A consumer appliance brand sells to households that want floors kept clean while nobody is home. It needs a square robot vacuum cleaner with a charging dock and a hand-held remote, made under contract and sold under its own name. Buyers complain that robots leave dirt in room corners, get stuck under sofas and stop halfway through a flat. This one must clean along skirting boards and into corners, find its way round furnished rooms and back to its dock, and keep off stairs. It must stop when lifted or knocked, and not mark furniture. Users empty it daily without tools or turning it over. Hair, fine dust and rug fringes are normal; rooms are dry, at 5 to 35 °C.

The dock stands against a wall and plugs into European sockets (CEE 7/16); its mains side must meet IEC 60335. The remote takes two LR03 cells.

The maker is an appliance contractor with moulding, presswork, machining, board assembly and final assembly halls, and regular suppliers of castings, rubber, springs, textiles, motors, cells, optics and packaging.

| Need | Target or limit |
|---|---|
| Volume | 200,000 sets a year |
| Robot's rigid body | at most 380 x 380 mm |
| Robot height | at most 100 mm |
| Robot mass | at most 3.5 kg |
| Dirt carried | 0.6 litres, 0.2 kg |
| On-board supply | 14.4 V, as in the brand's other cordless machines |
| Power with everything running | 34 W |
| Running time at that power | 1.6 h |
| Recharge | within 6 h |
| Travel speed | at least 0.3 m/s |
| Door strips and rug edges | 6 mm |
| Hand force on whatever the user opens or lifts | 20 N |
| Dock | at most 240 x 240 x 140 mm |
| Factory cost of the set | at most €110 |

## Design

**Corners, and what fits between the wheels**

The corners decide the plan. I take 340 mm square with corners of 105 mm radius, 374 mm over the diagonal. Scaled up to the permitted 380 mm, the same shape would need 418 mm to turn in, which is worse between chair legs. No body that can turn fills a room corner, so two side brushes stand at x = ±116, y = -117 and sweep a radius of 73 mm. With the robot against both walls, the bristles end about 4 mm short of the corner.

The drive wheels sit on the centre line, so the robot turns on the spot. Between them stands the dirt bin, 192 mm wide. A roller lies ahead of the bin and throws dirt up a short throat into it; the fan and battery stand behind. I considered a bin that slides out at the rear, but then fan and battery must move aside and the seals rub at every emptying. Lifting it out under a lid is better. Its front and rear walls lean 6 degrees, so it wedges onto two foam gaskets, each squeezed from 3 to 2 mm. Inside it is about 185 x 75 x 55 mm, less the filter's corner: nearly 0.7 litres to the cover.

**Power for 1.6 hours**

The fan motor gives 7 mN m at 13,000 rpm, 9.5 W at the shaft, or 15 W drawn at an assumed 63%. The roller takes 8.7 W, the wheels 4.8, the side brushes 1.9 and the electronics about 3: 33.4 W in all. At 34 W for 1.6 h I need 54.4 Wh. One row of four 3.5 Ah cells holds 50.4 Wh, which is too little. Eight 2.2 Ah cells, four in series and two in parallel, hold 63.4 Wh. With a tenth kept for the way home, that is 57 / 34 = 1.68 h. Nested upright, they make a pack of 90 x 35 x 65.7 mm. Standing on a floor at 12 mm, it ends 0.3 mm under the deck, and the lid's crown comes to 89 mm.

The cost aim settles the motors. Brushless ones would run longer but each needs a controller. Brushed motors run straight from the pack through simple bridges or switches. The 54 mm impeller has a tip speed of 37 m/s, an ideal pressure of 1.6 kPa, so the roller must do the lifting and the fan the carrying.

**Climbing a door strip**

Full, the robot weighs 3.2 kg, about 15.7 N on each 70 mm wheel. Over a 6 mm edge the lever is √(35² - 29²) = 19.6 mm, so each wheel needs 0.31 N m. The wheel motor gives 8.6 mN m at its 0.5 A limit. Two 4:1 stages would leave about 0.11 N m. Three give 64:1 and, at some 70% efficiency, 0.38 N m; 6,000 rpm becomes 94 rpm, or 0.34 m/s. The last mesh carries 0.38 / 0.0144 = 26 N. On acetal teeth 4.6 mm wide, module 0.6, that is about 29 MPa with a form factor of 0.33.

The three stages lie in line and form the suspension arm, 54 mm long, swinging about the motor. A 17 N spring on a 27 mm lever presses the tyre down with 8.5 N. The robot's weight exceeds this, so on level floor the arm rests on its upper stop. It can drop 27 degrees, 24.5 mm, where about 4 N remains. A microswitch reports the drop. The axle runs in a flanged sintered bush.

The roller turns at 1,300 rpm through 5.7:1, the side brushes at about 175 rpm through 27:1. The wheel's first gear also serves in the roller drive, and both side brush drives use the same parts; the left motor's leads are swapped so that the brushes turn against each other.

**Finding the way without a moving bumper**

A camera looks at the ceiling. Three ultrasonic sensors, two infrared distance sensors and four beacon receivers stand inside a dark polycarbonate band; three cliff sensors and a flow sensor look down. A sprung bumper would report slow touches too, but it needs a moving front with a gap round it and sensors that look through it. I keep the band one fixed ring, put a soft rub strip ahead of it and let an accelerometer sense the knock. Against a light chair of 5 N/mm, the peak force at 0.34 m/s is 0.34 x √(5,000 x 3.2) = 43 N, or 1.4 g, which the accelerometer must tell from the jolt of a door strip. A slow or soft touch gives too little; there the wheel encoders and flow sensor must show slip.

**Making 200,000**

At this volume nearly everything is injection moulded. ABS serves the shells and the tub, whose floor is 2.5 mm thick. Glass-filled nylon makes the gear cases and the fan's motor plate, which need stiffness beside warm motors. Gears are mostly acetal, the motor pinions brass. Walls have 1 degree of draft, ribs 0.6, and edges where mould halves close on each other lean about 4. Slides are kept for what needs them, such as sensor ports, the bin's two windows, the sockets in the wheel housings' ears. Roller core, blades and wiper are extrusions cut to length. Motors, pack, filter, sensors, switches, pins and bushes are bought.

The dock's shells are flame-retardant ABS, its window flame-retardant polycarbonate. A wall of the base and a screwed cover enclose everything at 230 V except the sheathed cord and its plug; only 19 V leaves, and the cord exits sideways so that the dock can stand against a wall. Its supply gives 28.5 W, against 16.8 V x 1.1 A = 18.5 W for charging.

**Leads, assembly, service**

The main board lies on a tray over the front, with sockets near its edges. Rear leads pass through forks beside the bin. The battery has three leads, because the charger needs its thermistor. The lid's lead has 155 mm of length, of which the open lid takes 104.

Wheel modules, brush drives, fan, lid and bin are built on the bench. Casters go into the tub from below, then drives, fan, band, tray and board from above; the top cover closes it with eight screws and the trim ring snaps on. Battery, roller and side brushes go in from below and come out the same way. A worn wheel module needs the top off, which I accept.

**Check**

- Volume: moulds and extrusions suit 200,000 a year.
- Body: met, 342 x 340 mm over the rub strip. Height: met, 89 mm.
- Mass: 3.0 kg estimated against 3.5; to be summed part by part, with the longer body.
- Dirt: missed. 0.6 litres fits, but lies above the inlet and over most of the filter, so filling to that level is to be tested. Up to the inlet's top edge the bin holds only about a third of a litre. The bin must grow before release, and inlet and filter be laid out anew, so that 0.6 litres leave both free; the 11 mm left under the height limit are too few, so fan and battery must move back and the body lengthen toward the permitted 380 mm, which costs room between chair legs.
- Supply: met, 14.4 V.
- Power: 33.4 W on paper; fan efficiency to be tested.
- Running time: 1.68 h on paper, with the same doubt. At 5 °C the cells give less, and may need more capacity.
- Recharge: 4.4 / 1.1 = 4 h plus the tapering end; to be tested.
- Speed: 0.34 m/s at 14.4 V, 0.30 at about 13 V. If the pack sinks lower in use, the wheel motors need a faster winding.
- 6 mm strips: torque is enough on paper, 0.38 against 0.31 N m, and the brush arms have 0.5 mm over the strip, which play in their bearings can use up. The wiper, folded back under its frame, has only 1 mm of room over the strip. A 1.5 mm lip would jam there, so I make it 0.8 mm thick, which may cost some wiping. The arms' passage, the wiper's with the 0.2 mm left, its drag, the casters' climb and tyre grip are to be tested. Higher sills are outside this design.
- Hand force: missed at the open lid's stops, otherwise to be tested. On the open lid, 20 N at its edge puts 20 x 236 / 11.3 = 418 N on the stop pins. They bear on flat ABS ribs along a line and would dent them; the ribs need hollows to fit the pins, which aren't in the model yet. On the handle, each bin clip carries 10 N on a 0.5 mm barb.
- Dock: met, about 206 x 209 x 124 mm.
- Mains safety: laid out for IEC 60335; to be tested.
- Cost: not costed; to be priced against €110 before release. Brushed motors, shared gears and drives, and the fixed band serve it.
- Stairs, lifting, docking: sensors and switches are in place; stopping at an edge from 0.34 m/s, and docking, are to be tested.
- Emptying: met, lid, bin and its cover open by hand from above.
- Remote: met, two LR03 cells.
- Hair, fringes, marks on furniture, motor heat at 35 °C: to be tested.

Weak spots remain. Ultrasound can miss thin legs and slanting glass, and gentle touches pass unnoticed by the accelerometer. If slip doesn't show them either, the front needs a sprung bumper with switches. Friction must hold the bin down against its gaskets. Carpet pick-up is unproven. The model doesn't yet have the larger bin, with the new layout and longer body it needs; it still shows the present bin.

design.py (build123d, millimetres) builds the pieces and their assembly, and ends with product, the parts list, where each made piece names the folder of its shop programs. Its other words: bodies: what moves as one, the first standing still; joins: how the copies of a body hold; joints: a tree, each at 0 in the pose drawn; stops: copies that meet at the end of a range; couples: gears, screws, belts and cables; followers: pushed along until they touch; rolls: how it runs on the floor; springs: their two ends; cables: drawn only; order: each copy with the way it comes from, and how far; show: about six seconds of the product at work; along: threaded on before the wire is fixed; beside: lies by the product; limbs: a latch, tab or flap that bends as part of its piece; yearly: how many are made in a year; spec: the ratings, loads, sizes and flows of such a product; drives: what moves each axis; tools: tool points with their payload. Part 1 of 5:

FILE: design.py
"""Square robot vacuum cleaner with its charging dock and remote control. The front faces -y; the robot's left is +x."""

import math
from functools import cache

from build123d import *


def sin(degrees):
    return math.sin(math.radians(degrees))


def cos(degrees):
    return math.cos(math.radians(degrees))


def tan(degrees):
    return math.tan(math.radians(degrees))


def polar(radius, angle, start=(0, 0)):
    return start[0] + radius * cos(angle), start[1] + radius * sin(angle)


def both(*points):
    """Each point and its twin on the other side of the centre line."""
    return [(side * x, y) for x, y in points for side in SIDES]


SIDES = (1, -1)  # left, right

# Moulding and fastening
SHELL, WALL, THIN, RIB = 2.5, 2, 1.6, 1.4
DRAFT, FINE_DRAFT, SHUT_OFF = 1, 0.6, 4  # SHUT_OFF: of edges along which the halves of a mould close on each other
WALL_R, RIB_R = 1, 0.6  # inside corners between walls, and at the roots of ribs and bosses
PLAY, SLIP, RUN, PRESS, TIGHT = 0.2, 0.1, 0.08, 0.04, 0.02  # on the diameter; TIGHT is under a knurl, which bites 0.2 more
BOSS, PILOT, CLEAR = 6.4, 2.3, 3.2  # for ST2.9 screws
SMALL_BOSS, SMALL_PILOT, SMALL_CLEAR = 5, 1.75, 2.4  # for ST2.2 screws
PIN = 2  # steel pins
BOARD = 1.6
LEAD_IN, BEND_R = 0.3, 1.5

# The plan: four flat arcs and four corners. Profiles are (inset from the plan, height); a list is a spline from the point before it.
HALF, DIAGONAL, CORNER_R, HEIGHT = 170, 187, 105, 89
CORNER_AT = (DIAGONAL - CORNER_R) * cos(45)
SIDE_R = (CORNER_AT**2 + (HALF - CORNER_AT) ** 2 - CORNER_R**2) / (2 * (HALF - CORNER_AT - CORNER_R))
SIDE_SPAN = math.degrees(math.asin(CORNER_AT / (SIDE_R - CORNER_R)))
UNDER, FLOOR = 9.5, 12  # underside and top of the floor
RIM, FRONT_RIM, RIM_STEP = 44, 37, (-128, -116)  # the tub's rim ramps down to the front between these y
BAND_TOP, LINE_FOOT, LINE_TOP, LEDGE = 67, 65.5, 71, 68.3
TUB_OUT = ((10, UNDER), [(5.5, 13.5), (2.4, 20), (0.9, 30)], (0.5, 46))
TUB_IN = ((10.8, FLOOR), [(7.5, 15.2), (4.9, 20.7), (3.3, 30)], (2.6, 47))
TUB_MID = ((10.4, 11), [(6.3, 14.2), (3.4, 20.3), (2, 30)], (1.5, 60))
BAND = ((1.9, 33), (2.35, BAND_TOP), (5.75, BAND_TOP), (5.3, 33))
TONGUE_INSET, TONGUE = 3.15, 3  # the band's tongue inside the rim
EDGE_LINE = ((0.9, LINE_FOOT), [(1.2, 68.5), (2.4, LINE_TOP)], (4.3, LINE_TOP), (4.4, LEDGE), (6.5, LEDGE), (6.55, BAND_TOP), (2.25, BAND_TOP), (2.2, LINE_FOOT))
LID_INSET, LID_EDGE, LID_LAND, CROWN_INSET = 56, 86.8, 84.8, 100
SEAT, DECK = 83, 80  # the ledge round the lid, with room to press it 1.3 down, and the deck under it
TRIM = ((2.6, LINE_TOP), (2.65, LINE_TOP + 1.1), [(6, 74.6), (14, 78.1), (33, 83.2), (51, 86.2)], (55.25, 84.2), (55.3, SEAT), (51.4, SEAT), (50.2, 84), [(33.5, 81.2), (14.8, 76.1), (7.4, 72.7), (5, LINE_TOP)])
COVER_OUT = ((4.7, LEDGE), (4.8, 70.4), [(7.6, 72.5), (14.9, 75.9), (33.5, 81), (47, SEAT)], (58, SEAT), (58.2, DECK))
COVER_IN = ((56.4, DECK - WALL), (56.2, SEAT - WALL), (47.4, SEAT - SHELL - 0.2), [(34.2, 78), (16, 73), (9.4, 70), (6.8, 68.7)], (6.7, LEDGE))
COVER_MID = ((5.7, 30), (5.8, 69.9), [(8.2, 71.6), (15.2, 75), (33.8, 80), (47.1, SEAT - 1)], (57.1, SEAT - 1), (57.3, DECK - 1))
LID = ((CROWN_INSET, HEIGHT - SHELL), [(80, 86.2), (62.2, 85.3)], (62, LID_LAND), (59.8, LID_LAND), (59.75, 83.9), (58.5, 83.9), (58.45, LID_LAND), (LID_INSET, LID_LAND), (LID_INSET + 0.04, LID_EDGE), [(78, 88.45), (CROWN_INSET, HEIGHT)])
LINER_Z, LINER_T = 82, 2.5
LINER = ((60, LINER_Z), (59.95, LID_LAND), (61.5, LID_LAND), (61.55, LINER_Z + LINER_T))
STRIP_OUT, STRIP_HIGH, STRIP_END = -1.5, 10, -78  # the rub strip: its inset, its height, the y of its ends
STRIP_TABS, STRIP_TAB_W = (-90, -101, -79, -155, -25), 6  # bearings round the wall
FACET = ((9, 17), (0, 27))  # the flat under each front corner

# Sensors inside the band, by the bearing of the wall there
SONARS, RECEIVERS = (-90, -119.5, -60.5), (-96, -84, 12, 168)
PORT, PORT_Z, PORT_INSET = 6, 56, 3.9
SENSOR_INSET, SENSOR_Z, SENSOR_H, SENSOR_SOCKET, SONAR_W, RECEIVER_W = 14, 48, 21, 17, 34, 16
LIP, LIP_LEAN = 1.8, 3.2  # how far the lips of a groove reach over its board at the top; the mould's halves close along them
TRANSDUCER_D, TRANSDUCER_H, HORN_D, HORN_L = 10, 7, 12.4, 8.6  # a rubber horn leads from each transducer to its port
RANGERS, RANGER_W, RANGER_BODY = (-35, -145), 24, (19, 8, 7.2)  # infrared distance sensors, for walls too near for the sonars

# Top cover, lid and camera
COVER_SCREWS, POST_TOP, POST_D, WELL_D = both((64, -146), (143, -88), (149, 43), (72, 140)), 50, 9, 7
TRIM_TABS, TAB_W, TAB_T, TAB_END, CATCH_Z = both((128, -81), (128, 108)), 10, 1.6, 65, 67
PLATEAU, PLATEAU_FOOT, PLATEAU_TOP, PLATEAU_SLOPE, PLATEAU_R = ((47, -158.5), (86, -95)), 74, 86.3, 30, 18
PLATEAU_INSET = 54.5
COVER_WINDOWS = ((103, -113, 11), (122, 16, 6))  # under the trim ring, on both sides: x, y, width
SOUND_HOLES, SOUND_HOLE_D, SOUND_RING_R = 12, 2, 10  # in the cover, over the speaker
CAMERA_Y, CAMERA_Z, WINDOW_W, WINDOW_L, WINDOW_R, WINDOW_T, WINDOW_SEAT = -134, 74, 38, 30, 7, 1.2, 1
HOLDER_SCREWS, CAMERA_SCREWS = both((30, -126.5)), both((12, CAMERA_Y))
HINGE_X, HINGE_Y, HINGE_Z, HINGE_W, HINGE_R, HINGE_T, LID_OPENS = 45, -122, 80.5, 14, 15.5, 3.8, 100
HINGE_PIN, HINGE_PIN_FROM, FOOT_SPIGOT = 36, 20, 1.9
STOP_PIN, STOP_R, STOP_ANGLE = HINGE_W + 6, 13, 200  # in the tail of a hinge arm, with the lid shut
HOLDER_TOP, HOLDER_T = HINGE_Z - PIN / 2, 1.9
FOOT_SCREWS = both((HINGE_X, -88), (HINGE_X, -66))
LID_SCREWS, LID_BOSS_Z, LID_SCREW_Z, PC_PILOT = both((88, -15), (88, 48)) + [(0, -85)], 82.2, 80.3, 1.9
LID_CLEAR, LID_SOCKET = 2.9, 5.7  # round each screw and boss: the two mouldings scatter by 0.6 over 190, and the liner's rim centres it
TROUGH, TROUGH_Z = (-54, 54, -104, -40), 75.5
PLUG_ROOM, PLUG_ROOM_RISE = (58, 82, -53, -39), 1.2  # the deck rises over the two power plugs
USB_AT, LID_CABLE_AT = (72, -70), (22, -96)
KEYS_AT, KEYS_W, KEYS_L, KEYS_Z = (0, 12), 84, 62, 84.8
DISPLAY_AT, DISPLAY_W, DISPLAY_L = (0, -9), 31, 12  # the window in the key board in which the display's glass lies under the lid
DISPLAY_ENDS = (-21, 17)  # of its carrier, which is soldered under the key board
TOUCH_KEYS = [*both((24.5, 6)), (0, 6), (0, 29)]
KEY_PEGS, KEY_WELL_Z = both((38, -9), (38, 39)), 78.5
LATCH_AT, LATCH_W, LATCH_L, STRIKE_T = (0, 92), 12, 8, 0.5

LEAN, GASKET_T, GASKET_FITTED = 6, 3, 2  # airtight closed-cell EPDM foam, ASTM D1056 2A0, 14 kPa when squeezed so far
DUCT_Y, BIN_REAR, BIN_HALF, BIN_TOP, BIN_WALL = -24.8, 54, 96, 70, 2.8  # y at floor level
MOUTH_Y = DUCT_Y + 0.1 + WALL
BIN_FRONT = MOUTH_Y + GASKET_FITTED
BAY_HALF, BAY_WALL, BAY_FOOT, BAY_GAP, BAY_GUIDES = 101, 3.2, 20, 0.25, (-6, 40)
BAY_DISH, BAY_DIMPLE, DISH_DEPTH = (-70, 70, -4, 40), (0, -6), 0.5
MOUTH_HALF, MOUTH_W, MOUTH_H, MOUTH_Z = 79, 144, 18, 34.5
FILTER_W, FILTER_H, FILTER_T, SPONGE_T, OUTLET_W, OUTLET_H = 90, 51, 10, 4, 80, 30
HANDLE_X, HANDLE_Y, HANDLE_Z, HANDLE_REACH, HANDLE_T = 64, 17, 75.2, 34, 4
CLIP_W, CLIP_L, CLIP_TAB, BARB = 14, 13, 7, 0.5  # a clip of the cover opens with 4 N on its finger tab

# Main board and the tray under it
TRAY_Z, TRAY_T, MAIN_Z, MOUTH_FOOT = 48, 2.8, 54, 18.5
MAIN_OUTLINE = ((95, -40), (95, -124), (52, -124), (52, -134))
TRAY_DISHES, TRAY_BARS = [(0, -58), *both((60, -58))], both((18, -62))  # shallow panels and two short bars on the tray
MAIN_SCREWS, TRAY_SCREWS = both((85, -48)) + [(0, -107)], both((28, -82), (26, -128))
MAIN_RESTS = both((83, -110), (44, -124), (83, -78), (34, -52))  # under the sockets
POWER_PITCH, POWER_PLUG_H, PADS_PITCH = 3.96, 16.5, 2.5  # JST VH for battery and switch, and its mated height; JST XH for the pads
SOCKETS = {  # x, y, turn
    "left wheel": (90, -68, 90), "right wheel": (-90, -68, 90), "left cliff": (90, -90, 90), "right cliff": (-90, -101, 90), "roller": (-90, -87, 90),
    "left brush": (90, -116, 90), "right brush": (-90, -116, 90), "left sonar": (74, -119, 0), "right sonar": (-74, -119, 0),
    "sonar": (0, -129, 0), "left receiver": (32, -118, 0), "right receiver": (-32, -118, 0), "cliff": (-14, -129, 0), "pads": (14, -129, 0), "camera": (-18, -112, 0),
    "flow": (60, -108, 0), "left ranger": (79, -108, 0), "right ranger": (-60, -119, 0), "battery": (73.5, -46, 0), "switch": (61.5, -46, 0), "left rear receiver": (44, -45, 0), "keys": (22, -45, 0),
    "fan": (-44, -45, 0), "speaker": (-57, -45, 0), "right rear receiver": (-70, -45, 0)}

# Gears: teeth and profile shift. Teeth, pins and journals get PTFE grease before each case is shut.
MODULE, FINE_MODULE, SHIFT, BACKLASH = 0.6, 0.5, 0.3, 0.1
PINION_Z, GEAR_Z, FINE_GEAR_Z, IDLER_Z, ROLLER_Z = 12, 48, 36, 26, 17
STAGE, FINE_STAGE = MODULE * (PINION_Z + GEAR_Z) / 2, FINE_MODULE * (PINION_Z + FINE_GEAR_Z) / 2
GEAR_W, GEAR_L, FINE_GEAR_W, FINE_GEAR_L, IDLER_W, PINION_W = 2.6, 6.8, 2, 5.6, 3.6, 3.5
GATE_SUNK, GEAR_GATE, IDLER_GATE = 0.6, 4, 4.6  # the room for the scar of a gate, and how far it is from the axis of these gears
OUTPUT_W, SECOND_GEAR_L = 4.6, 7.8  # the wheel's last stage: 29 MPa at the roots of acetal teeth at peak torque
IDLER_PIN, IDLER_PIN_L, IDLER_BOSS, IDLER_BOSS_END = 4, 8, 7.2, -3.2  # the reducer's wheel lies over the pin, so it stands in a deep blind boss

# Motors: can, length, boss, boss height, shaft, shaft length, screws from the middle, their thread
WHEEL_MOTOR = (24.4, 30.8, 6, 1.2, 2, 8, 8.5, 2)
BRUSH_MOTOR = (24.4, 12.3, 6, 1.2, 2, 8, 8.5, 2)
ROLLER_MOTOR = (27.7, 37.8, 10, 2, 2.3, 9.3, 8, 2.5)
FAN_MOTOR = (27.7, 37.8, 10, 2, 2.3, 12, 8, 2.5)

# Wheel module, in its own frame: origin on the pivot, x along the arm, y up, z outboard
TRACK, WHEEL_D, WHEEL_W, RIM_D, LUGS, LUG_DEPTH = 260, 70, 14, 60, 32, 1.6
WHEEL_RINGS = ((36, 0.2), (26, 0.4), (11, 1))  # steps in the wheel's face: diameter, depth
ARM, DROP = 3 * STAGE, 27
CASE_X = TRACK / 2 + WHEEL_W / 2 + 1
CASE_TOP, CASE_LID_T, CASE_R, PIVOT_R = 13, 1.5, 17.3, 15.5
CASE_SCREWS = ((-10.5, 0), (68, 14), (68, -14))
COLLAR_D, COLLAR_END, TRUNNION_D = 28.2, -18.5, 8
GEARS_AT, GEAR_PIN_L = (1.9, 5, 8.1), 14  # undersides of the three wheels
BUSH_D, BUSH_L, BUSH_Z, FLANGE_D, FLANGE_T = 8, 8, -3.6, 12, 2
AXLE_D, AXLE_HEX, AXLE_KNURL, AXLE_TIP, GEAR_WEB = 4, 6, 3.6, 3, 2
LEVER, LEVER_W, LEVER_T, SPRING_POST_D, SPRING_POST_TOP, SPRING_SPAN = 27, 7, 3, 4.4, 9.8, 78
SPRING_D, SPRING_WIRE, SPRING_COILS, SPRING_Z = 6.3, 0.9, 53, 6.4  # 57.6 free inside its loops and 82.4 over the posts: 17 N, which is 8.5 N at the tyre
HOUSING = ((-20, -22.8), (93, -22.8), (93, 15), (72, 38.5), (36, 38.5), (25, 31), (-20, 31))
HOUSING_WALL, SPLIT, HOUSING_OUT = 1.8, 0.8, 18.3  # the tyre runs 1.8 from the cover, and all play moves it 1
HEAD_ROOM, HEAD_ROOM_FROM = 1.2, 58  # the cover bulges over the heads of the case screws
HOUSING_SCREWS, HOUSING_EARS, EAR_Y, EAR_Z = ((-13, 25), (88, 21.5)), (-27, 100), -3, -6.5
EAR_T, EAR_L, EAR_RISE, EAR_CHEEK = 3, 12.4, (16, 6), 2.4  # each ear is a socket whose cheeks run up the housing's end: their height there and at the tip
SWITCH_AT, SWITCH_PEGS, SWITCH_HINGE, SWITCH_REACH, SWITCH_FREE, SWITCH_PRESSED = (5, 25.8), 9.5, (8.6, -7.6), 16, 12.5, 3.5
CAM_AT, CAM_D, CAM_FROM = (-1, 15.1), 4, -10.5
ENCODER_Z, ENCODER_SOCKET, MAGNET_Z, MAGNET_POLES, MOTOR_TABS = -31.8, -20, -35.5, 12, 8
WHEEL_WELL = ((121.7, -37.2), (135, -37.2), (135, -49), (154, -49), (154, -16), (155.8, -12), (155.8, 22), (140, 22), (140, 37.2), (121.7, 37.2))

# Roller and its drive; the drive's frame: origin on the roller's axis, x forward, y up, z outboard
ROLLER_Y, ROLLER_D, CORE_D, CORE_BORE, CORE_ENDS = -50, 40, 20, 6, (-79.8, 74)
TUNNEL_R, TUNNEL_HALF, THROAT_HALF, THROAT_Y, SILL = 22.2, 83, 74, -44, 24
TUNNEL_HOOPS, HOOP_H = (-66, -42, 0, 42, 66), 2  # ribs over the tunnel
SLOT_MOUTH, SLOT_FOOT, SLOT_DEPTH, TUFTS, SWEEP = 2.4, 4, 4, 25, 0.6  # SWEEP: how far the floor bends the bristles
END_T, END_D, SPIGOT, CAP_W, CAP_ENDS, CAP_ROOM = 2, 20, 4.8, 12, (77.2, 89), 95
JOURNAL_D, JOURNAL_L, JOURNAL_GRIP = 4, 16, 7  # the steel pin that runs in the cap
FRAME_Z, FRAME_HOOKS, HOOK_W, HOOK_T, HOOK_Z = 7, both((14, -77), (90, -28.5)), 8, 1.2, 19.5
DRIVE_X, DRIVE_TOP = -85.3, 9.6
ROLLER_BUSH, ROLLER_BUSH_Z, ROLLER_BOSS = (7, 10, 4), -2.3, 13.2  # bore, diameter and length of the bush at the driven end
DRIVE_WINDOW = ((7.8, UNDER - 1), (6.9, 22.9), (3, 26.9), (-10, 29.4), (-13.4, 29.4), (-15.6, 27.2), (-16.8, UNDER - 1))  # in the tunnel's end, for the case's bosses: y from the roller, z
DRIVE_SLOT = 3.2  # how far the floor is open beyond the tunnel under that window, so that the steel in it can lean
IDLER_AT = polar(MODULE * (ROLLER_Z + IDLER_Z) / 2, 25)
REDUCER_AT = polar(MODULE * (IDLER_Z + PINION_Z) / 2, 22, IDLER_AT)
ROLLER_MOTOR_AT = polar(STAGE, 11, REDUCER_AT)
DRIVE_SCREWS, DRIVE_EARS = ((-3.2, 11.4), (50.5, 2)), ((58, 14), (-13.5, 2))

# Side brushes
BRUSH_X, BRUSH_Y, BRUSH_R, BRUSH_POSE = 116, -117, 73, {1: -26, -1: -80}
HUB_D, HUB_FOOT, HUB_TOP, HUB_ARM, HUB_ARM_W, HUB_HEX = 18, 9.5, 15.7, 30, 6.5, 5.5
TUFT_Z, TUFT_DROOP, TUFT_FAN, TUFT_ROOT = 8.8, 10.8, 15, (3.4, 2.2, 8)  # as they lie on the floor; free, their tips hang 2 lower
RECESS_R, RECESS_Z = 33, 17
BRUSH_DRIVE_TURN, BRUSH_CASE_TOP, BRUSH_JOURNAL, BRUSH_COLLAR = 22, 11.2, 7, 10
BRUSH_EARS, FINE_GEARS_AT = ((-2, 15.2), (-2, -15.2), (52.5, 0)), (1.8, 4.3)

# Fan, in its own frame: origin behind the grille, z along the air's way, y down
FAN_X, FAN_Z, GRILLE_W, GRILLE_H, GRILLE_T = -44, 42, 104, 40, 2.5
FAN_Y = BIN_REAR + (FAN_Z - FLOOR) * tan(LEAN) + GASKET_FITTED + GRILLE_T
INLET_D, FUNNEL_DEPTH, BOOT, BOOT_D = 34, 8.6, (10, 24), 42
FAN_W, FAN_H, FAN_FRONT, FAN_BACK, FAN_POSTS = 72, 56, 25, 42.8, both((30, 22), (30, -22))
IMPELLER_D, IMPELLER_EYE, IMPELLER_Z, VANE_H, VANE_SEAT, VANES = 54, 27, 29.2, 9.4, 0.4, 7
SLEEVE, SLEEVE_D, STRETCH = (55, 73), 38, 1.8
CRADLES = ((FAN_Y + 14, BOOT_D), (FAN_Y + 68.8, SLEEVE_D))

# What else the floor carries
BATTERY_AT, BATTERY_W, BATTERY_T, BATTERY_H, BATTERY_BOX_TOP = (58, 86.5), 90, 35, 65.7, 68  # two nested rows of four 18650 cells
LEAD_SHAFT = (BATTERY_AT[0] + BATTERY_W / 2 + 5, BATTERY_AT[1], 12, 13)  # for the battery's lead and plug: x, y, width, length
CABLE_FORKS, CABLE_FORK_Z = both((113, 47)), (47, 66)
WALL_RIBS = (9, 20, 32, 43, 54, 70, 87, -75, -84, -32)  # bearings on the left
DOOR, DOOR_Z, DOOR_SCREWS = (10, 118, 61, 107), 14.6, ((16, 113), (112, 101))
DOOR_EAR = (22, 119)  # the far corner of the ear that takes a screw behind the pack
DOOR_TONGUES, TONGUE_W, TONGUE_L = (27, 58, 89), 16, 2.6  # they lie on the floor and carry the door's front edge
CASTERS, CASTER_D, CASTER_TOP, STEM_D, STEM_TOP = ((0, -107), (42, 130)), 31, 19, 6, 31.2
CASTER_ROLL_D, CASTER_ROLL_W, TRAIL, SKID_Z, SKID_D = 15, 10, 5, 3, 16
CLIFFS = ((0, -148, 0), (144.4, -75.5, 90), (-144.4, -75.5, 90))  # x, y, turn; the side ones look down outboard of the tyres and clear of the brush hubs
CLIFF_EAR, CLIFF_EAR_HIGH, CLIFF_H = 10, 5.8, 11
EYE_AT, EYE_W, EAR_HIGH = (33, -102), 22, 8.6  # the optical flow sensor, outside the sweep of the bristles
PADS, PAD_W, PAD_L, PAD_T, PAD_Z = both((41, -135)), 14, 18, 0.5, 8.9
PAD_SCREW = PAD_L / 2 + 5
SPEAKER_AT, SPEAKER_D = (-122, 80), 28
POWER_AT, POWER_Z = (88, 124), 15
VENTS = [(x, y) for x in (-86, -80, -74, -14, -8, -2, 4) for y in (111, 128)]
SIEVE_AT, SIEVE_HOLES, SIEVE_PITCH, SIEVE_D = (-12, 141), 4, 5, 3  # the square of vent holes behind the fan: its first hole, holes each way

# Dock, in its own frame: origin on its underside, under the middle of its front wall
DOCK_AT, DOCK_TURN = (-288, 77), 6
DOCK_FEET, FOOT_D, FOOT_T, DOCK_LIFT = both((74, -30), (74, 70)) + [(0, -63)], 12, 1, 0.6
DOCK_HALF, DOCK_H, DOCK_DEEP, DOCK_SHOULDER, DOCK_TAPER, DOCK_RISE = 103, 116, 105, 28, 6, 6
APRON = ((DOCK_HALF, 0), (99, -34), (82, -70), (48, -96), (0, -104))
LIP_Z, TERRACE_Z, APRON_T, DOCK_WALL_TOP, DOCK_FACE_T = 3.8, 8, 1.8, 9.5, 3
RAMP_Y, RAMP_FOOT, RAMP_EDGE = -74, 0.1 - DOCK_LIFT, 1  # ahead of the base plate the apron runs down to the floor for the caster
CONTACTS, CONTACT_W, CONTACT_T, TURRET_Z = both((41, -37)), 7, 0.7, 11.5
CONTACT_Z, CONTACT_SEAT, CONTACT_SCREW, CONTACT_STROKE = 5, 7.4, 21, 2
NOSE_UP = (LIP_Z + DOCK_LIFT) * (CASTERS[1][1] + TRAIL - PADS[0][1]) / (CASTERS[1][1] - CASTERS[0][1])  # at the pads, with the front caster on the apron
CONTACT_TOP = round(PAD_Z + NOSE_UP - DOCK_LIFT + CONTACT_STROKE, 1)
APRON_SCREWS, DOCK_POSTS, DOCK_POST_TOP = both((70, 7)), both((58, 50)), 92
SUPPLY_AT, SUPPLY_W, SUPPLY_L, SUPPLY_Z = (0, 62), 76, 44, 10
SUPPLY_SCREWS = both((34, 44), (34, 80))
MAINS_ROOM, MAINS_TOP, MAINS_SCREWS = (-48, 48, 32, 96), 37, both((53, 73))  # a wall of the base and a screwed cover shut in all that carries 230 V
BEACON_Y, BEACON_W, BEACON_Z, BEACON_H, GUIDE_L = 23, 96, 70, 36, 20
BEACON_RIBS, BEACON_GRIP, BEACON_NOTCH = (26, -26), 7, 3  # the board stands in two slotted ribs of the base
DOCK_SOCKET, CONTACT_SOCKET = (38, 8), (-38, 8)  # on the board
DIMPLE_AT, DIMPLE_W, DIMPLE_L, DIMPLE_DEPTH = (0, 42), 52, 36, 7
CORD_Y, CORD_D, CORD_NECK, PLUG_AT, PLUG_TURN = 85, 5, 8, (-575, 125), 35  # the cord leaves sideways, so that the dock can stand against a wall

# Remote, in its own frame: origin under its middle, the sender at -x
REMOTE_AT, REMOTE_TURN = (-99, -54), -21
REMOTE_L, REMOTE_W, REMOTE_TAIL_W, REMOTE_R, REMOTE_SPLIT, REMOTE_H = 116, 48, 42, 11, 13.5, 19
REMOTE_BOARD_Z, REMOTE_BOARD_T, MAT_T = 14.2, 1.2, 1
PAD_RING, CENTRE_KEY = (-12, 24, 14), 7  # the steering ring: x, outer and inner diameter
ROUND_KEYS = [(x, way * y, d) for x, y, d in ((-44, 15, 8), (-31.5, 15, 6), (11, 13, 7)) for way in SIDES]
SQUARE_KEYS, KEY_W, KEY_L = [(x, y) for x in (22, 33) for y in (13, -13)], 6, 9
KEY_TRAVEL, WEB_SPAN, WEB_T, WEB_RISE = 0.9, 1.1, 0.5, 0.8  # each key stands on a thin sloping web that folds under about 2 N; WEB_T is taken upright
PILL_D, PILL_T = 3.5, 0.5  # the carbon pill under a key bridges two pads of the board
KEY_PLACES = [(x, y) for x, y, d in ROUND_KEYS] + SQUARE_KEYS + [(PAD_RING[0], 0)] + [polar(sum(PAD_RING[1:]) / 4, 90 * k, (PAD_RING[0], 0)) for k in range(4)]
SENDER_X, SENDER_Z, SENDER_D = -51, 12.2, 3  # the infrared diode lies under the board, from its pads forward into the nose
REMOTE_SCREWS, CELLS_X, CELLS_Y, CELLS_Z = ((-44, 0), (49, 0)), -8, 5.6, 6.8
HATCH, HATCH_Z, HATCH_SCREW = (-21, 42, -13.5, 13.5), 3.8, (-16, 0)


# ---------------------------------------------------------------- outlines and features

PLAN = [arc for a in (0, 90, 180, 270) for arc in (
    (polar(HALF - SIDE_R, a), SIDE_R, a - SIDE_SPAN, a + SIDE_SPAN),
    (polar(DIAGONAL - CORNER_R, a + 45), CORNER_R, a + SIDE_SPAN, a + 90 - SIDE_SPAN))]


def plan(inset, z=0):
    return Face(Wire([Edge.make_three_point_arc(*[(*polar(r - inset, a, centre), z) for a in (a0, (a0 + a1) / 2, a1)]) for centre, r, a0, a1 in PLAN]))


def swept(profile, ring=False):
    """A profile run round the plan: a ring, or a body that is closed flat at both ends."""
    runs, last = [], profile[0]
    for step in (*profile[1:], *([profile[0]] if ring else [])):
        runs.append([last, *(step if isinstance(step, list) else [step])])
        last = runs[-1][-1]
    faces = [] if ring else [plan(*profile[0]), plan(*last)]
    for centre, r, a0, a1 in PLAN:
        for run in runs:
            points = [Vector(*polar(r - inset, a0, centre), z) for inset, z in run]
            edge = Edge.make_line(*points) if len(run) == 2 else Edge.make_spline(points)
            faces.append(Face.revolve(edge, a1 - a0, Axis((*centre, 0), (0, 0, 1))))
    return Solid(Shell(faces)).fix()


def on_wall(bearing):
    """The place on the plan where the wall faces that way: x along the wall, y inward."""
    centre, r = next((c, r) for c, r, a0, a1 in PLAN if (bearing - a0) % 360 <= a1 - a0)
    return Pos(*polar(r, bearing, centre)) * Rot(0, 0, bearing + 90)


def poly(points, r=0):
    area = sum(a[0] * b[1] - b[0] * a[1] for a, b in zip(points, (*points[1:], points[0])))
    face = Face(Wire.make_polygon(points if area > 0 else points[::-1]))
    return face.fillet_2d(r, face.vertices()) if r else face


def mirrored(half):
    """The whole of an outline that is given for +x."""
    return [*half, *[(-x, y) for x, y in half[::-1] if x]]


def rect(x0, x1, y0, y1, r=0):
    return poly([(x0, y0), (x1, y0), (x1, y1), (x0, y1)], r)


def panel(w, l, r=0, at=(0, 0)):
    return rect(at[0] - w / 2, at[0] + w / 2, at[1] - l / 2, at[1] + l / 2, r)


def disc(d, at=(0, 0)):
    return Face(Wire.make_circle(d / 2, Plane((*at, 0))))


def hexagon(flats):
    return poly([polar(flats / 2 / cos(30), 60 * k) for k in range(6)])


def hull(*circles):
    """The outline round (centre, radius) circles, given anticlockwise."""
    pairs = list(zip(circles, (*circles[1:], circles[0])))
    normals = [math.degrees(math.atan2(q[1] - p[1], q[0] - p[0]) - math.acos((r - s) / math.dist(p, q))) for (p, r), (q, s) in pairs]
    edges = []
    for k, ((p, r), (q, s)) in enumerate(pairs):
        before, span = normals[k - 1], (normals[k] - normals[k - 1]) % 360
        edges.append(Edge.make_three_point_arc(*[polar(r, before + span * t, p) for t in (0, 0.5, 1)]))
        edges.append(Edge.make_line(polar(r, normals[k], p), polar(s, normals[k], q)))
    return Face(Wire(edges))


def inset_by(points, wall):
    """The corners of an anticlockwise outline, one wall further in."""
    corners = []
    for before, here, after in zip((points[-1], *points), points, (*points[1:], points[0])):
        a, b = (Vector(here) - Vector(before)).normalized(), (Vector(after) - Vector(here)).normalized()
        corner = Vector(here) + Vector(-a.Y - b.Y, a.X + b.X) * (wall / (1 + a.dot(b)))
        corners.append((corner.X, corner.Y))
    return corners


def prism(face, z0, z1, draft=DRAFT, r=0):
    """The outline at z0, drawn to z1 and narrowing by the draft; r rounds the edges at z1."""
    face = face if face.normal_at().Z > 0 else -face
    high = abs(z1 - z0)
    solid = Solid.extrude_taper(face, (0, 0, high), draft) if draft else Solid.extrude(face, (0, 0, high))
    if r:
        solid = solid.fillet(r, solid.faces().sort_by(Axis.Z)[-1].edges())
    return Pos(0, 0, z0) * (solid if z1 > z0 else solid.mirror(Plane.XY))


def cone(d0, d1, z0, z1, at=(0, 0)):
    plane = Plane((*at, z0), x_dir=(1, 0, 0), z_dir=(0, 0, z1 - z0))
    return Solid.make_cylinder(d0 / 2, abs(z1 - z0), plane) if d0 == d1 else Solid.make_cone(d0 / 2, d1 / 2, abs(z1 - z0), plane)


def along_x(face, x0, x1):
    """An outline in (y, z), drawn along x."""
    return Solid.extrude(Plane.YZ.offset(x0) * face, (x1 - x0, 0, 0))


def along_y(face, y0, y1):
    """An outline in (x, z), drawn along y."""
    return Solid.extrude(Plane.XZ.offset(-y0) * face, (0, y1 - y0, 0))


def listed(shapes):
    return shapes if isinstance(shapes, list) else [shapes]


def pad(faces, z0, z1, draft=DRAFT, within=None, r=0):
    solids = [prism(face, z0, z1, draft, r) for face in listed(faces)]
    add([part for solid in solids for part in (solid & within).solids()] if within else solids)


def pocket(faces, z0, z1, draft=DRAFT, r=0):
    add([prism(face, z0, z1, draft, r) for face in listed(faces)], mode=Mode.SUBTRACT)


def gate_flat(way, inset, z0, z1):
    """A flat on the front (-1) or rear (1) of a rim that fits closely leaves room for the scar of the gate"""
    pocket(rect(-40, 40, way * (HALF - inset), way * (HALF - inset + 5)), z0, z1, -FINE_DRAFT)


def round_roots(r=RIB_R, where=lambda middle: True):
    """Rounds the corners in which the last feature meets the piece."""
    fillet([edge for edge in edges(Select.NEW) if where(edge @ 0.5)], r)


def bosses(points, d, root, end, within=None):
    """Round bosses, d across at their free end."""
    solids = [cone(d + 2 * abs(end - root) * tan(FINE_DRAFT), d, root, end, at) for at in points]
    add([part for solid in solids for part in (solid & within).solids()] if within else solids)


def holes(points, d, mouth, end, lead_in=0):
    way = math.copysign(lead_in, end - mouth)
    add([cone(d, d, mouth, end, at) for at in points], mode=Mode.SUBTRACT)
    if lead_in:
        add([cone(d + 2 * lead_in, d, mouth, mouth + way, at) for at in points], mode=Mode.SUBTRACT)


def pilots(points, d, mouth, end):
    """Cored holes for thread-forming screws; they are d across where the thread grips."""
    add([cone(d + 0.06, d + 0.06 - 2 * abs(end - mouth) * tan(0.52), mouth, end, at) for at in points], mode=Mode.SUBTRACT)


def cut(*solids):
    add(list(solids), mode=Mode.SUBTRACT)


def keep(solid):
    add(solid, mode=Mode.INTERSECT)


def snap_hook(at, bearing, width, under, top, catch, barb=BARB, ramp=0):
    """A hook on a wall that lies between under and top. Its barb looks toward the bearing; the steel below the barb comes through a window.
    With a ramp, which is how far the barb's underside rises, a pull lets it go."""
    place, t, tip = Pos(*at) * Rot(0, 0, bearing), HOOK_T / 2, catch + 0.85 * ramp
    hook = [(-t - 0.1, top - 1), (t, top - 1), (t + 0.1, tip - ramp), (t + 0.2 + barb, tip), (t + 0.2 + barb, tip + 0.5), (t - 0.3, tip + 2.6), (-t + 0.05, tip + 2.6)]
    pocket(place * panel(1.8, width + 1.2, at=(t + 0.9, 0)), under, top, 0)
    add(place * (along_y(poly(hook), -width, width) & prism(panel(8, width), top, catch + 4, SHUT_OFF)))


def leaning(y, way, z):
    """Where a wall of the bin's bay, at y on the floor, stands at height z; way is -1 for the front, 1 for the rear."""
    return y + way * (z - FLOOR) * tan(LEAN)


def on_lean(y, way, x, z):
    """A frame on such a wall, with z pointing into the bay."""
    return Location(Plane((x, leaning(y, way, z), z), x_dir=(way, 0, 0), z_dir=(0, -way * cos(LEAN), sin(LEAN))))


def bay(half, front, rear, z0, z1, r):
    """A body with the bay's leaning walls; half is its half width at the top of the bin."""
    rings = [Pos(0, 0, z) * rect(-(w := half + (z - BIN_TOP) * tan(DRAFT)), w, leaning(front, -1, z), leaning(rear, 1, z), r).outer_wire() for z in (z0, z1)]
    return Solid.make_loft(rings, ruled=True)


def teeth(module, count, shift):
    """Involute teeth, 20 degrees, one of them on +x."""
    pitch = module * count / 2
    base, root, tip = pitch * cos(20), pitch - module * (1.25 - shift), pitch + module * (1 + shift)
    involute = lambda r: math.degrees(math.tan(a := math.acos(min(base / r, 1))) - a)
    half = lambda r: math.degrees((module * (math.pi / 2 + 2 * shift * tan(20)) - BACKLASH / 2) / (2 * pitch)) + involute(pitch) - involute(r)
    radii, edges = (root, (max(root, base) + tip) / 2 - module / 4, tip), []
    for k in range(count):
        a, step = 360 * k / count, 360 / count
        edges.append(Edge.make_three_point_arc(*[polar(r, a - half(r)) for r in radii]))
        edges.append(Edge.make_three_point_arc(*[polar(tip, a + t * half(tip)) for t in (-1, 0, 1)]))
        edges.append(Edge.make_three_point_arc(*[polar(r, a + half(r)) for r in radii[::-1]]))
        edges.append(Edge.make_three_point_arc(polar(root, a + half(root)), polar(root, a + step / 2), polar(root, a + step - half(root))))
    return Face(Wire(edges))


def train(first, *stages):
    """How far each gear is turned so that it meshes. A stage: centre and teeth of one gear, centre and teeth of the next."""
    turns = [first]
    for p, z_p, q, z_q in stages:
        line = math.degrees(math.atan2(q[1] - p[1], q[0] - p[0]))
        turns.append(line + 180 + ((line - turns[-1]) * z_p + 180) / z_q)
    return turns


def bent_strip(path, t, width):
    """A strip whose middle follows a path in (x, z)."""
    with BuildPart() as strip:
        with BuildSketch(Plane.XZ):
            with BuildLine():
                FilletPolyline(*path, radius=BEND_R + t / 2)
            trace(line_width=t)
        extrude(amount=width / 2, both=True)
    return strip.part


# ---------------------------------------------------------------- frames of the sub-assemblies

FLIP = Rot(180, 0, 0)
MODULES = {side: Location(Plane((side * CASE_X, -ARM, WHEEL_D / 2), x_dir=(0, 1, 0), z_dir=(side, 0, 0))) for side in SIDES}
BRUSH_DRIVES = {side: Pos(side * BRUSH_X, BRUSH_Y, RECESS_Z + WALL) * Rot(0, 0, 90 + side * (90 + BRUSH_DRIVE_TURN)) for side in SIDES}
DRIVE = Location(Plane((DRIVE_X, ROLLER_Y, ROLLER_D / 2), x_dir=(0, -1, 0), z_dir=(-1, 0, 0)))
ROLLER = Location(Plane((0, ROLLER_Y, ROLLER_D / 2), x_dir=(0, 1, 0), z_dir=(1, 0, 0)))
FAN = Location(Plane((FAN_X, FAN_Y, FAN_Z), x_dir=(1, 0, 0), z_dir=(0, 1, 0)))
GRILLE = FAN * Rot(-LEAN, 0, 0)
DOCK = Pos(*DOCK_AT, DOCK_LIFT) * Rot(0, 0, DOCK_TURN)


def spot(frame, x, y, z=0):
    return tuple((frame * Pos(x, y, z)).position)


def in_module(side, x, y, z):
    """A place in a wheel module; the right one is the mirror image of the left."""
    return MODULES[side] * Pos(x, side * y, z)


POSTS = [(at, POST_TOP) for at in COVER_SCREWS] + [(at, TRAY_Z) for at in TRAY_SCREWS]
MODULE_SCREWS = [spot(MODULES[side], x, 0, EAR_Z)[:2] for side in SIDES for x in HOUSING_EARS]
MODULE_SEAT = WHEEL_D / 2 + EAR_Y
BRUSH_SCREWS = [spot(BRUSH_DRIVES[side], *at)[:2] for side in SIDES for at in BRUSH_EARS]
BRUSH_SEAT = RECESS_Z + WALL + BRUSH_CASE_TOP
DRIVE_SEATS = [spot(DRIVE, x, y, DRIVE_TOP / 2) for x, y in DRIVE_EARS]
CLIFF_SCREWS = [polar(CLIFF_EAR, turn, (x, y)) for x, y, turn in CLIFFS]
SENSOR_SEATS = [(EYE_AT[0] + EYE_W / 2 + 4, EYE_AT[1], FLOOR + EAR_HIGH)]
PAD_SEATS = [(x, y + PAD_SCREW, FLOOR + EAR_HIGH) for x, y in PADS]


# ---------------------------------------------------------------- tub, band and rub strip


def above_rim(drop=0, far=HALF + 10):
    """All that lies above the tub's rim, lowered by drop."""
    low, high = RIM_STEP
    return along_x(poly([(-far, FRONT_RIM - drop), (low, FRONT_RIM - drop), (high, RIM - drop), (far, RIM - drop), (far, HEIGHT), (-far, HEIGHT)]), -far, far)


def facets(inward):
    (i0, z0), (i1, z1) = FACET
    wedge = poly([(2 * i0 - i1 + inward, 2 * z0 - z1), (2 * i1 - i0 + inward, 2 * z1 - z0), (2 * i1 - i0, 2 * z0 - z1)])
    return [on_wall(bearing) * along_x(wedge, -60, 60) for bearing in (-45, -135)]


def arch(r, front, rear):
    """The tunnel's section in (y, z), over the roller; front and rear are its feet."""
    axis = (ROLLER_Y, ROLLER_D / 2)
    a, top, b = (polar(r, angle, axis) for angle in (176, 90, 10))
    return Face(Wire([Edge.make_line(front, a), Edge.make_three_point_arc(a, top, b), Edge.make_line(b, rear), Edge.make_line(rear, front)]))


def cradle(y, d, root, end):
    """A rib across the fan's axis, with a seat for one of its rubber mounts."""
    return prism(panel(d + 12, 2.8, at=(FAN_X, y)), root, end, FINE_DRAFT) - along_y(disc(d, (FAN_X, FAN_Z)), y - 3, y + 3)


def tub_bowl():
    with BuildPart() as room:
        add(swept(TUB_IN))
        cut(*facets(2.8))
    with BuildPart() as bowl:
        add(swept(TUB_OUT))
        cut(*facets(0))
        cut(room.part, above_rim())
        cut(*[on_wall(bearing) * prism(rect(-STRIP_TAB_W / 2 - 0.15, STRIP_TAB_W / 2 + 0.15, -2, 4), strip_foot(bearing), RIM + 1, -SHUT_OFF) for bearing in STRIP_TABS])
    return bowl.part


def strip_foot(bearing):
    return (FRONT_RIM if on_wall(bearing).position.Y < RIM_STEP[0] else RIM) - STRIP_HIGH


def hook_way(y):
    """The roller frame's hooks look away from the roller."""
    return math.copysign(1, y - ROLLER_Y)


def tub_tunnel():
    """The hump over the roller, with its hoops, its throat and the box for the roller's cap."""
    root = FLOOR - 1
    duct = poly([(THROAT_Y - WALL - 0.4, 30), (leaning(DUCT_Y, -1, root), root), (leaning(DUCT_Y, -1, TRAY_Z), TRAY_Z), (THROAT_Y - WALL, TRAY_Z)])
    hoop = along_x(arch(TUNNEL_R + WALL + HOOP_H, (ROLLER_Y - TUNNEL_R - 2.4 - HOOP_H, root), (DUCT_Y + HOOP_H, root)), -90, 90)
    with BuildPart() as tunnel:
        add(along_x(arch(TUNNEL_R + WALL, (ROLLER_Y - TUNNEL_R - 2.4, root), (DUCT_Y - 0.3, root)), -90, 90) & prism(panel(2 * (TUNNEL_HALF + WALL), 80, at=(0, ROLLER_Y)), root, TRAY_Z, FINE_DRAFT))
        add(along_x(duct, -90, 90) & prism(panel(2 * (THROAT_HALF + WALL) + 0.6, 80, at=(0, ROLLER_Y)), root, TRAY_Z + 1, FINE_DRAFT))
        round_roots(WALL_R, lambda at: at.Y < THROAT_Y and abs(at.X) < 1)
        add([hoop & prism(rect(x - 1, x + 1, ROLLER_Y - 40, THROAT_Y - 1), root, TRAY_Z, FINE_DRAFT) for x in TUNNEL_HOOPS])
        round_roots(where=lambda at: at.Y < ROLLER_Y and min(abs(at.X - x) for x in TUNNEL_HOOPS) > 0.1)
        pad(rect(TUNNEL_HALF + 1, CAP_ROOM + 2.2, ROLLER_Y - CAP_W / 2 - 2.3, ROLLER_Y + CAP_W / 2 + 2.3), root, (ROLLER_D + CAP_W) / 2 + WALL, FINE_DRAFT)
        round_roots()
    return tunnel.part


def off_humps(at):
    return math.dist((abs(at.X), at.Y), (BRUSH_X, BRUSH_Y)) > RECESS_R + 1


def door_outline(side, front, rear, r):
    """The battery door with its ear, drawn in by so much at the sides, the front and the rear."""
    (x0, x1, y0, y1), (ear_x, ear_y) = DOOR, DOOR_EAR
    return poly([(x0 + side, y0 + front), (x1 - side, y0 + front), (x1 - side, y1 - rear), (ear_x - side, y1 - rear), (ear_x - side, ear_y - rear), (x0 + side, ear_y - rear)], r)

def tub_ribs(inside):
    """Adds the bulkheads of the rear rooms, the rails beside the bin's bay, the cable forks and the ribs of the wall."""
    root, y1, top = FLOOR - 1, DOOR[3], 34
    corner = rect(-2 * HALF, -100, 60, 2 * HALF, WALL_R + WALL) - rect(-3 * HALF, -102, 62, 3 * HALF, WALL_R)
    pad([rect(9, 11, DOOR_EAR[1] - 2, HALF), rect(103, 105, y1 + 4, HALF), corner, rect(100, HALF, 60, 62)], root, top, FINE_DRAFT, within=inside)
    round_roots(THIN / 2, lambda at: at.Z < top - 0.1)
    pad([panel(WALL, 86, at=(side * (BAY_HALF + 4.6), 18)) for side in SIDES], root, 26, FINE_DRAFT)
    round_roots()
    pad([panel(16, 3.2, at=at) for at in CABLE_FORKS], root, CABLE_FORK_Z[1], FINE_DRAFT)
    round_roots(where=lambda at: abs(at.X) > BAY_HALF + 5)
    pocket([panel(10, 6, at=at) for at in CABLE_FORKS], CABLE_FORK_Z[1], CABLE_FORK_Z[0], FINE_DRAFT)
    tops = {bearing: strip_foot(bearing) + STRIP_HIGH - TONGUE - 0.2 for left in WALL_RIBS for bearing in (left, 180 - left)}
    add([on_wall(bearing) * prism(panel(1.9, 16, at=(0, 8)), root, z, FINE_DRAFT) & inside for bearing, z in tops.items()])
    round_roots(where=lambda at: min(abs(at.Z - z) for z in tops.values()) > 0.1 and off_humps(at))


def tub_fittings():
    """Adds what stands on the floor: humps over the brushes, roller, casters, battery and switch, ribs, posts and bosses."""
    root, inside = FLOOR - 1, swept(TUB_MID).cut(*facets(1.4))
    pad([disc(2 * RECESS_R + 4, at) for at in both((BRUSH_X, BRUSH_Y))], root, RECESS_Z + WALL, 45, within=inside)
    round_roots(WALL, lambda at: abs(at.Z - FLOOR) < 0.01)
    add(tub_tunnel())
    round_roots(where=lambda at: at.X > -TUNNEL_HALF)  # the roller's gear case stands close to the right end
    bosses(CASTERS, CASTER_D + 6, root, CASTER_TOP + WALL)
    round_roots(WALL_R)
    bosses(CASTERS, STEM_D + 4, CASTER_TOP + 1, STEM_TOP - PLAY)
    round_roots(WALL_R)
    pad(door_outline(-WALL, -WALL, -WALL, 4), root, DOOR_Z + WALL)
    round_roots(WALL_R)
    pad([panel(BATTERY_W + 6.2, BATTERY_T + 6.2, 3.5, BATTERY_AT), panel(LEAD_SHAFT[2] + 4.6, LEAD_SHAFT[3] + 4.6, 3.5, LEAD_SHAFT[:2])], DOOR_Z + 1, BATTERY_BOX_TOP, FINE_DRAFT)
    round_roots(WALL_R)
    pad(panel(25, 20, 4, POWER_AT), root, POWER_Z + THIN)
    round_roots()
    add([cradle(y, d, root, FAN_Z - 3) for y, d in CRADLES])
    round_roots(WALL_R)
    pad([panel(RIB + 0.4, 7, at=(FAN_X + side * 38, FAN_Y + FUNNEL_DEPTH + 3.6)) for side in SIDES], root, 30, FINE_DRAFT)  # behind the fan's funnel
    round_roots()
    tub_ribs(inside)
    add([cone(POST_D, POST_D - 1.4, root, top, at) for at, top in POSTS])
    round_roots(WALL_R, lambda at: abs(at.X) < BRUSH_X or at.Y > 0)  # two stand at the very foot of the wall
    for points, d, foot, top in (([SPEAKER_AT], SPEAKER_D + 3.4, root, FLOOR + 3.5), (MODULE_SCREWS, BOSS - 0.4, root, MODULE_SEAT), (DOOR_SCREWS, BOSS, DOOR_Z + 1, DOOR_Z + 9)):
        bosses(points, d, foot, top)
        round_roots()
    bosses(BRUSH_SCREWS, BOSS - 0.6, root, BRUSH_SEAT, within=inside)
    round_roots(where=lambda at: abs(at.X) < BRUSH_X)
    add([cone(BOSS - 0.2, BOSS - 0.7, root, z, (x, y)) for x, y, z in DRIVE_SEATS + SENSOR_SEATS + PAD_SEATS])
    round_roots(where=off_humps)
    bosses(CLIFF_SCREWS, SMALL_BOSS, root, FLOOR + CLIFF_EAR_HIGH)
    pad([panel(HOOK_W + 2, THIN, at=(x, y + hook_way(y) * (HOOK_T / 2 + 0.2 + THIN / 2))) for x, y in FRAME_HOOKS], root, HOOK_Z, FINE_DRAFT)


def tub_hollows():
    """What the lower half of the mould forms."""
    mouth = UNDER - 1
    with BuildPart() as hollows:
        pad([disc(2 * RECESS_R + 2, at) for at in both((BRUSH_X, BRUSH_Y))], mouth, RECESS_Z, 45, r=WALL_R)
        tunnel = along_x(arch(TUNNEL_R, (ROLLER_Y - TUNNEL_R - 0.3, mouth), (ROLLER_Y + TUNNEL_R + 0.3, mouth)), -90, 90) & prism(panel(2 * TUNNEL_HALF + 0.4, 80, at=(0, ROLLER_Y)), mouth, TRAY_Z, FINE_DRAFT)
        add(tunnel.fillet(RIB_R, [edge for edge in tunnel.edges() if abs(edge.center().X) > TUNNEL_HALF - 1 and edge.center().Z > UNDER]))
        pad(rect(TUNNEL_HALF - 2, CAP_ROOM + 0.2, ROLLER_Y - CAP_W / 2 - 0.25, ROLLER_Y + CAP_W / 2 + 0.25), mouth, (ROLLER_D + CAP_W) / 2, FINE_DRAFT)
        add(along_x(poly([(ROLLER_Y + y, z) for y, z in DRIVE_WINDOW]), -TUNNEL_HALF - DRIVE_SLOT, -TUNNEL_HALF + 2))
        pad([disc(CASTER_D + 2, at) for at in CASTERS], mouth, CASTER_TOP, r=WALL_R)
        pad(door_outline(-0.1, -0.1, -0.1, 2), mouth, DOOR_Z, r=RIB_R)
        pad([panel(BATTERY_W + 1.6, BATTERY_T + 1.6, 1.5, BATTERY_AT), panel(LEAD_SHAFT[2] + 4, LEAD_SHAFT[3], 1.5, (LEAD_SHAFT[0] - 2, LEAD_SHAFT[1]))], DOOR_Z - 1, BATTERY_BOX_TOP + 1, FINE_DRAFT)
        pad(panel(21, 16, 2, POWER_AT), mouth, POWER_Z)
        pad(panel(13.5, 8.5, at=POWER_AT), UNDER, POWER_Z + 2, 0)  # the rocker switch's cut-out
        add([cone(POST_D - 3.6, POST_D - 4.8, mouth, top - 9, at) for at, top in POSTS])
        pad([poly([(side * x, y) for x, y in WHEEL_WELL]) for side in SIDES], mouth, FLOOR + 0.5, 0)
        pad([panel(3, 14, 1.4, at) for at in VENTS] + [panel(PAD_W + 0.6, PAD_L + 1.1, at=at) for at in PADS] + [panel(14, 14, 2, EYE_AT)], mouth, FLOOR + 0.5)
        pad([panel(HOOK_W + 0.6, 2.6, at=(x, y - hook_way(y) * (1.3 - HOOK_T / 2 - 0.15))) for x, y in FRAME_HOOKS], mouth, FLOOR + 0.5, 0)
        pad([Pos(x, y) * Rot(0, 0, turn) * panel(10.7, 5.7) for x, y, turn in CLIFFS], mouth, FLOOR + 0.5)
        pad([disc(2.6, polar(r, 360 * k / n, SPEAKER_AT)) for r, n in ((0, 1), (5, 6), (9.5, 12)) for k in range(n)], mouth, FLOOR + 0.5)
        pad([disc(SIEVE_D, (SIEVE_AT[0] + i * SIEVE_PITCH, SIEVE_AT[1] + k * SIEVE_PITCH)) for i in range(SIEVE_HOLES) for k in range(SIEVE_HOLES)], mouth, FLOOR + 0.5)
        pad([disc(BRUSH_COLLAR + PLAY, at) for at in both((BRUSH_X, BRUSH_Y))], RECESS_Z - 1, RECESS_Z + WALL + 1, 0)
        pad([disc(STEM_D + 0.35, at) for at in CASTERS], CASTER_TOP - 1, STEM_TOP, FINE_DRAFT)
    return hollows.part


def tub_cores():
    """What the upper half forms besides the bowl: the throat, the dish under the bin, the speaker's seat, the pilot holes and the windows for the door's tongues."""
    deepest = lambda x, y: RECESS_Z + WALL + 2.6 * (y < BRUSH_Y) if math.dist((abs(x), y), (BRUSH_X, BRUSH_Y)) < RECESS_R else FLOOR + 0.5
    with BuildPart() as cores:
        pad(rect(-THROAT_HALF, THROAT_HALF, THROAT_Y, DUCT_Y + 3), TRAY_Z + 1, SILL, FINE_DRAFT)
        pad([rect(*BAY_DISH, 4), disc(16, BAY_DIMPLE)], FLOOR, FLOOR - DISH_DEPTH, 60)
        pad(disc(SPEAKER_D + 0.5, SPEAKER_AT), FLOOR + 4, FLOOR + 1)
        pad(disc(SPEAKER_D - 4, SPEAKER_AT), FLOOR + 2, FLOOR)
        seats = [(*at, top, top - 10) for at, top in POSTS] + [(*at, DOOR_Z + 10, DOOR_Z - 1) for at in DOOR_SCREWS]
        seats += [(x, y, z, deepest(x, y)) for x, y, z in [(*at, MODULE_SEAT) for at in MODULE_SCREWS] + [(*at, BRUSH_SEAT) for at in BRUSH_SCREWS] + DRIVE_SEATS + SENSOR_SEATS + PAD_SEATS]
        add([prism(disc(PILOT + 0.08, (x, y)), top, end, 0.52) for x, y, top, end in seats])
        pad([disc(SMALL_PILOT + 0.06, at) for at in CLIFF_SCREWS], FLOOR + CLIFF_EAR_HIGH, FLOOR, 0.52)
        pad([rect(x - TONGUE_W / 2 - 0.5, x + TONGUE_W / 2 + 0.5, DOOR[2] - WALL - WALL_R - 0.3, DOOR[2] + 2) for x in DOOR_TONGUES], DOOR_Z + WALL + 0.2, FLOOR)
    return cores.part


@cache
def make_tub():
    with BuildPart() as tub:
        add(tub_bowl())
        tub_fittings()
        cut(tub_hollows())
        cut(tub_cores())
    return tub.part


def sonar_port(bearing):
    """The pin that forms a port. It crosses its transducer's axis in the middle of the wall; all three draw to the front"""
    return Pos(spot(on_wall(bearing), 0, PORT_INSET, PORT_Z)) * Rot(90, 0, 0) * cone(PORT - 0.2, PORT + 0.2, -6, 10)


SENSOR_SLOTS = [(bearing, w) for bearings, w in ((SONARS, SONAR_W), (RECEIVERS, RECEIVER_W), (RANGERS, RANGER_W)) for bearing in bearings]


@cache
def make_sensor_band():
    near, far = SENSOR_INSET - 0.2, SENSOR_INSET + BOARD + 0.2
    with BuildPart() as band:
        add(swept(BAND, ring=True))
        cut(swept(((-2, 20), (-2, RIM + 2), (TONGUE_INSET, RIM + 2), (TONGUE_INSET, 20)), ring=True) - above_rim())
        keep(above_rim(TONGUE))
        for bearing, w in SENSOR_SLOTS:  # two grooved ribs hold each board
            rib = [(w / 2 + 0.2, 4.4), (w / 2 + 2.1, 4.4), (w / 2 + 2.1, far + 1.7), (w / 2 - 2, far + 1.7), (w / 2 - 2, near - 1.7), (w / 2 + 0.2, near - 1.7)]
            between = along_y(poly(mirrored([(w / 2 - LIP + (BAND_TOP - z) * tan(LIP_LEAN), z) for z in (SENSOR_Z - 2, BAND_TOP + 1)])), 0, 2 * SENSOR_INSET)
            add([on_wall(bearing) * (prism(poly([(side * x, y) for x, y in rib]), BAND_TOP, SENSOR_Z - THIN, FINE_DRAFT) - between) for side in SIDES])
        cut(*[on_wall(bearing) * prism(rect(-w / 2 - 0.35, w / 2 + 0.35, near - 0.1, far + 0.1), BAND_TOP, SENSOR_Z, FINE_DRAFT) for bearing, w in SENSOR_SLOTS])
        cut(*[sonar_port(bearing) for bearing in SONARS])
    return band.part


@cache
def make_sonar_horn():
    """It stands on the board round the transducer, and its lip presses on the band."""
    bore, r = TRANSDUCER_D / 2, HORN_D / 2
    with BuildPart() as horn:
        with BuildSketch(Plane.XZ):
            Polygon((bore, 0), (r, 0), (r - 0.1, TRANSDUCER_H + 0.4), (PORT / 2 + 1.4, HORN_L), (PORT / 2, HORN_L), (PORT / 2, HORN_L - 0.5), (bore, TRANSDUCER_H + 0.1), align=None)
        revolve(axis=Axis.Z)
    return horn.part


@cache
def make_rub_strip():
    foot = FRONT_RIM - STRIP_HIGH - 1
    with BuildPart() as strip:
        add(swept(((STRIP_OUT - 0.3, foot), (STRIP_OUT + 0.2, RIM + 1), (0.45, RIM + 1), (0.65, foot)), ring=True))
        keep(prism(rect(-HALF - 5, HALF + 5, -HALF - 5, STRIP_END), foot - 1, RIM + 2))
        keep(above_rim(STRIP_HIGH))
        cut(above_rim())
        for bearing in STRIP_TABS:  # a neck through the rim and a head behind it
            z = strip_foot(bearing)
            add(on_wall(bearing) * prism(rect(-STRIP_TAB_W / 2, STRIP_TAB_W / 2, 0, 2.9), z, z + STRIP_HIGH, FINE_DRAFT))
            add(on_wall(bearing) * prism(poly(mirrored([(STRIP_TAB_W / 2 - 0.2, 2), (STRIP_TAB_W / 2 - 0.2, 3.85), (STRIP_TAB_W / 2 + 2, 3.85), (STRIP_TAB_W / 2 + 2, 5.4)])), z, z + STRIP_HIGH - TONGUE - 0.3, FINE_DRAFT))
    return strip.part


@cache
def make_edge_line():
    with BuildPart() as line:
        add(swept(EDGE_LINE, ring=True))
    return line.part


# ---------------------------------------------------------------- top cover, trim ring and lid


def plateau(grow, z0, z1):
    """The camera plateau's sloping sides, grown sideways."""
    grow += (PLATEAU_FOOT - z0) * tan(PLATEAU_SLOPE)
    return prism(poly(inset_by(mirrored(PLATEAU), -grow), PLATEAU_R + grow), z0, z1, PLATEAU_SLOPE)


def tab_window(x, y):
    """The pin that forms the window in a tab of the trim ring."""
    side = math.copysign(1, x)
    return along_x(rect(y - 2.6, y + 2.6, CATCH_Z, CATCH_Z + 2.8), x - side * 1.5, x + side * 4)


def hinge_ribs(x):
    """The pair of ribs at a hinge arm, still in one block: they bear the hinge pin, stop the open lid and run on under the trough"""
    y, z = polar(STOP_R, STOP_ANGLE + LID_OPENS, (HINGE_Y, HINGE_Z))
    stop, lean = y + PIN / 2, tan(FINE_DRAFT)
    side = [(HINGE_Y - 4.8, HEIGHT), (HINGE_Y - 4.7, HOLDER_TOP), (stop - (HOLDER_TOP - z) * lean, HOLDER_TOP), (stop + 3 * lean, z - 3), (-108, z - 3), (-96, 67.5), (-56, 71.5), (-55.8, HEIGHT)]
    return along_x(poly(side), x - HINGE_W, x + HINGE_W) & prism(panel(HINGE_W + 7, 160, at=(x, HINGE_Y)), HEIGHT + 1, 60, FINE_DRAFT)
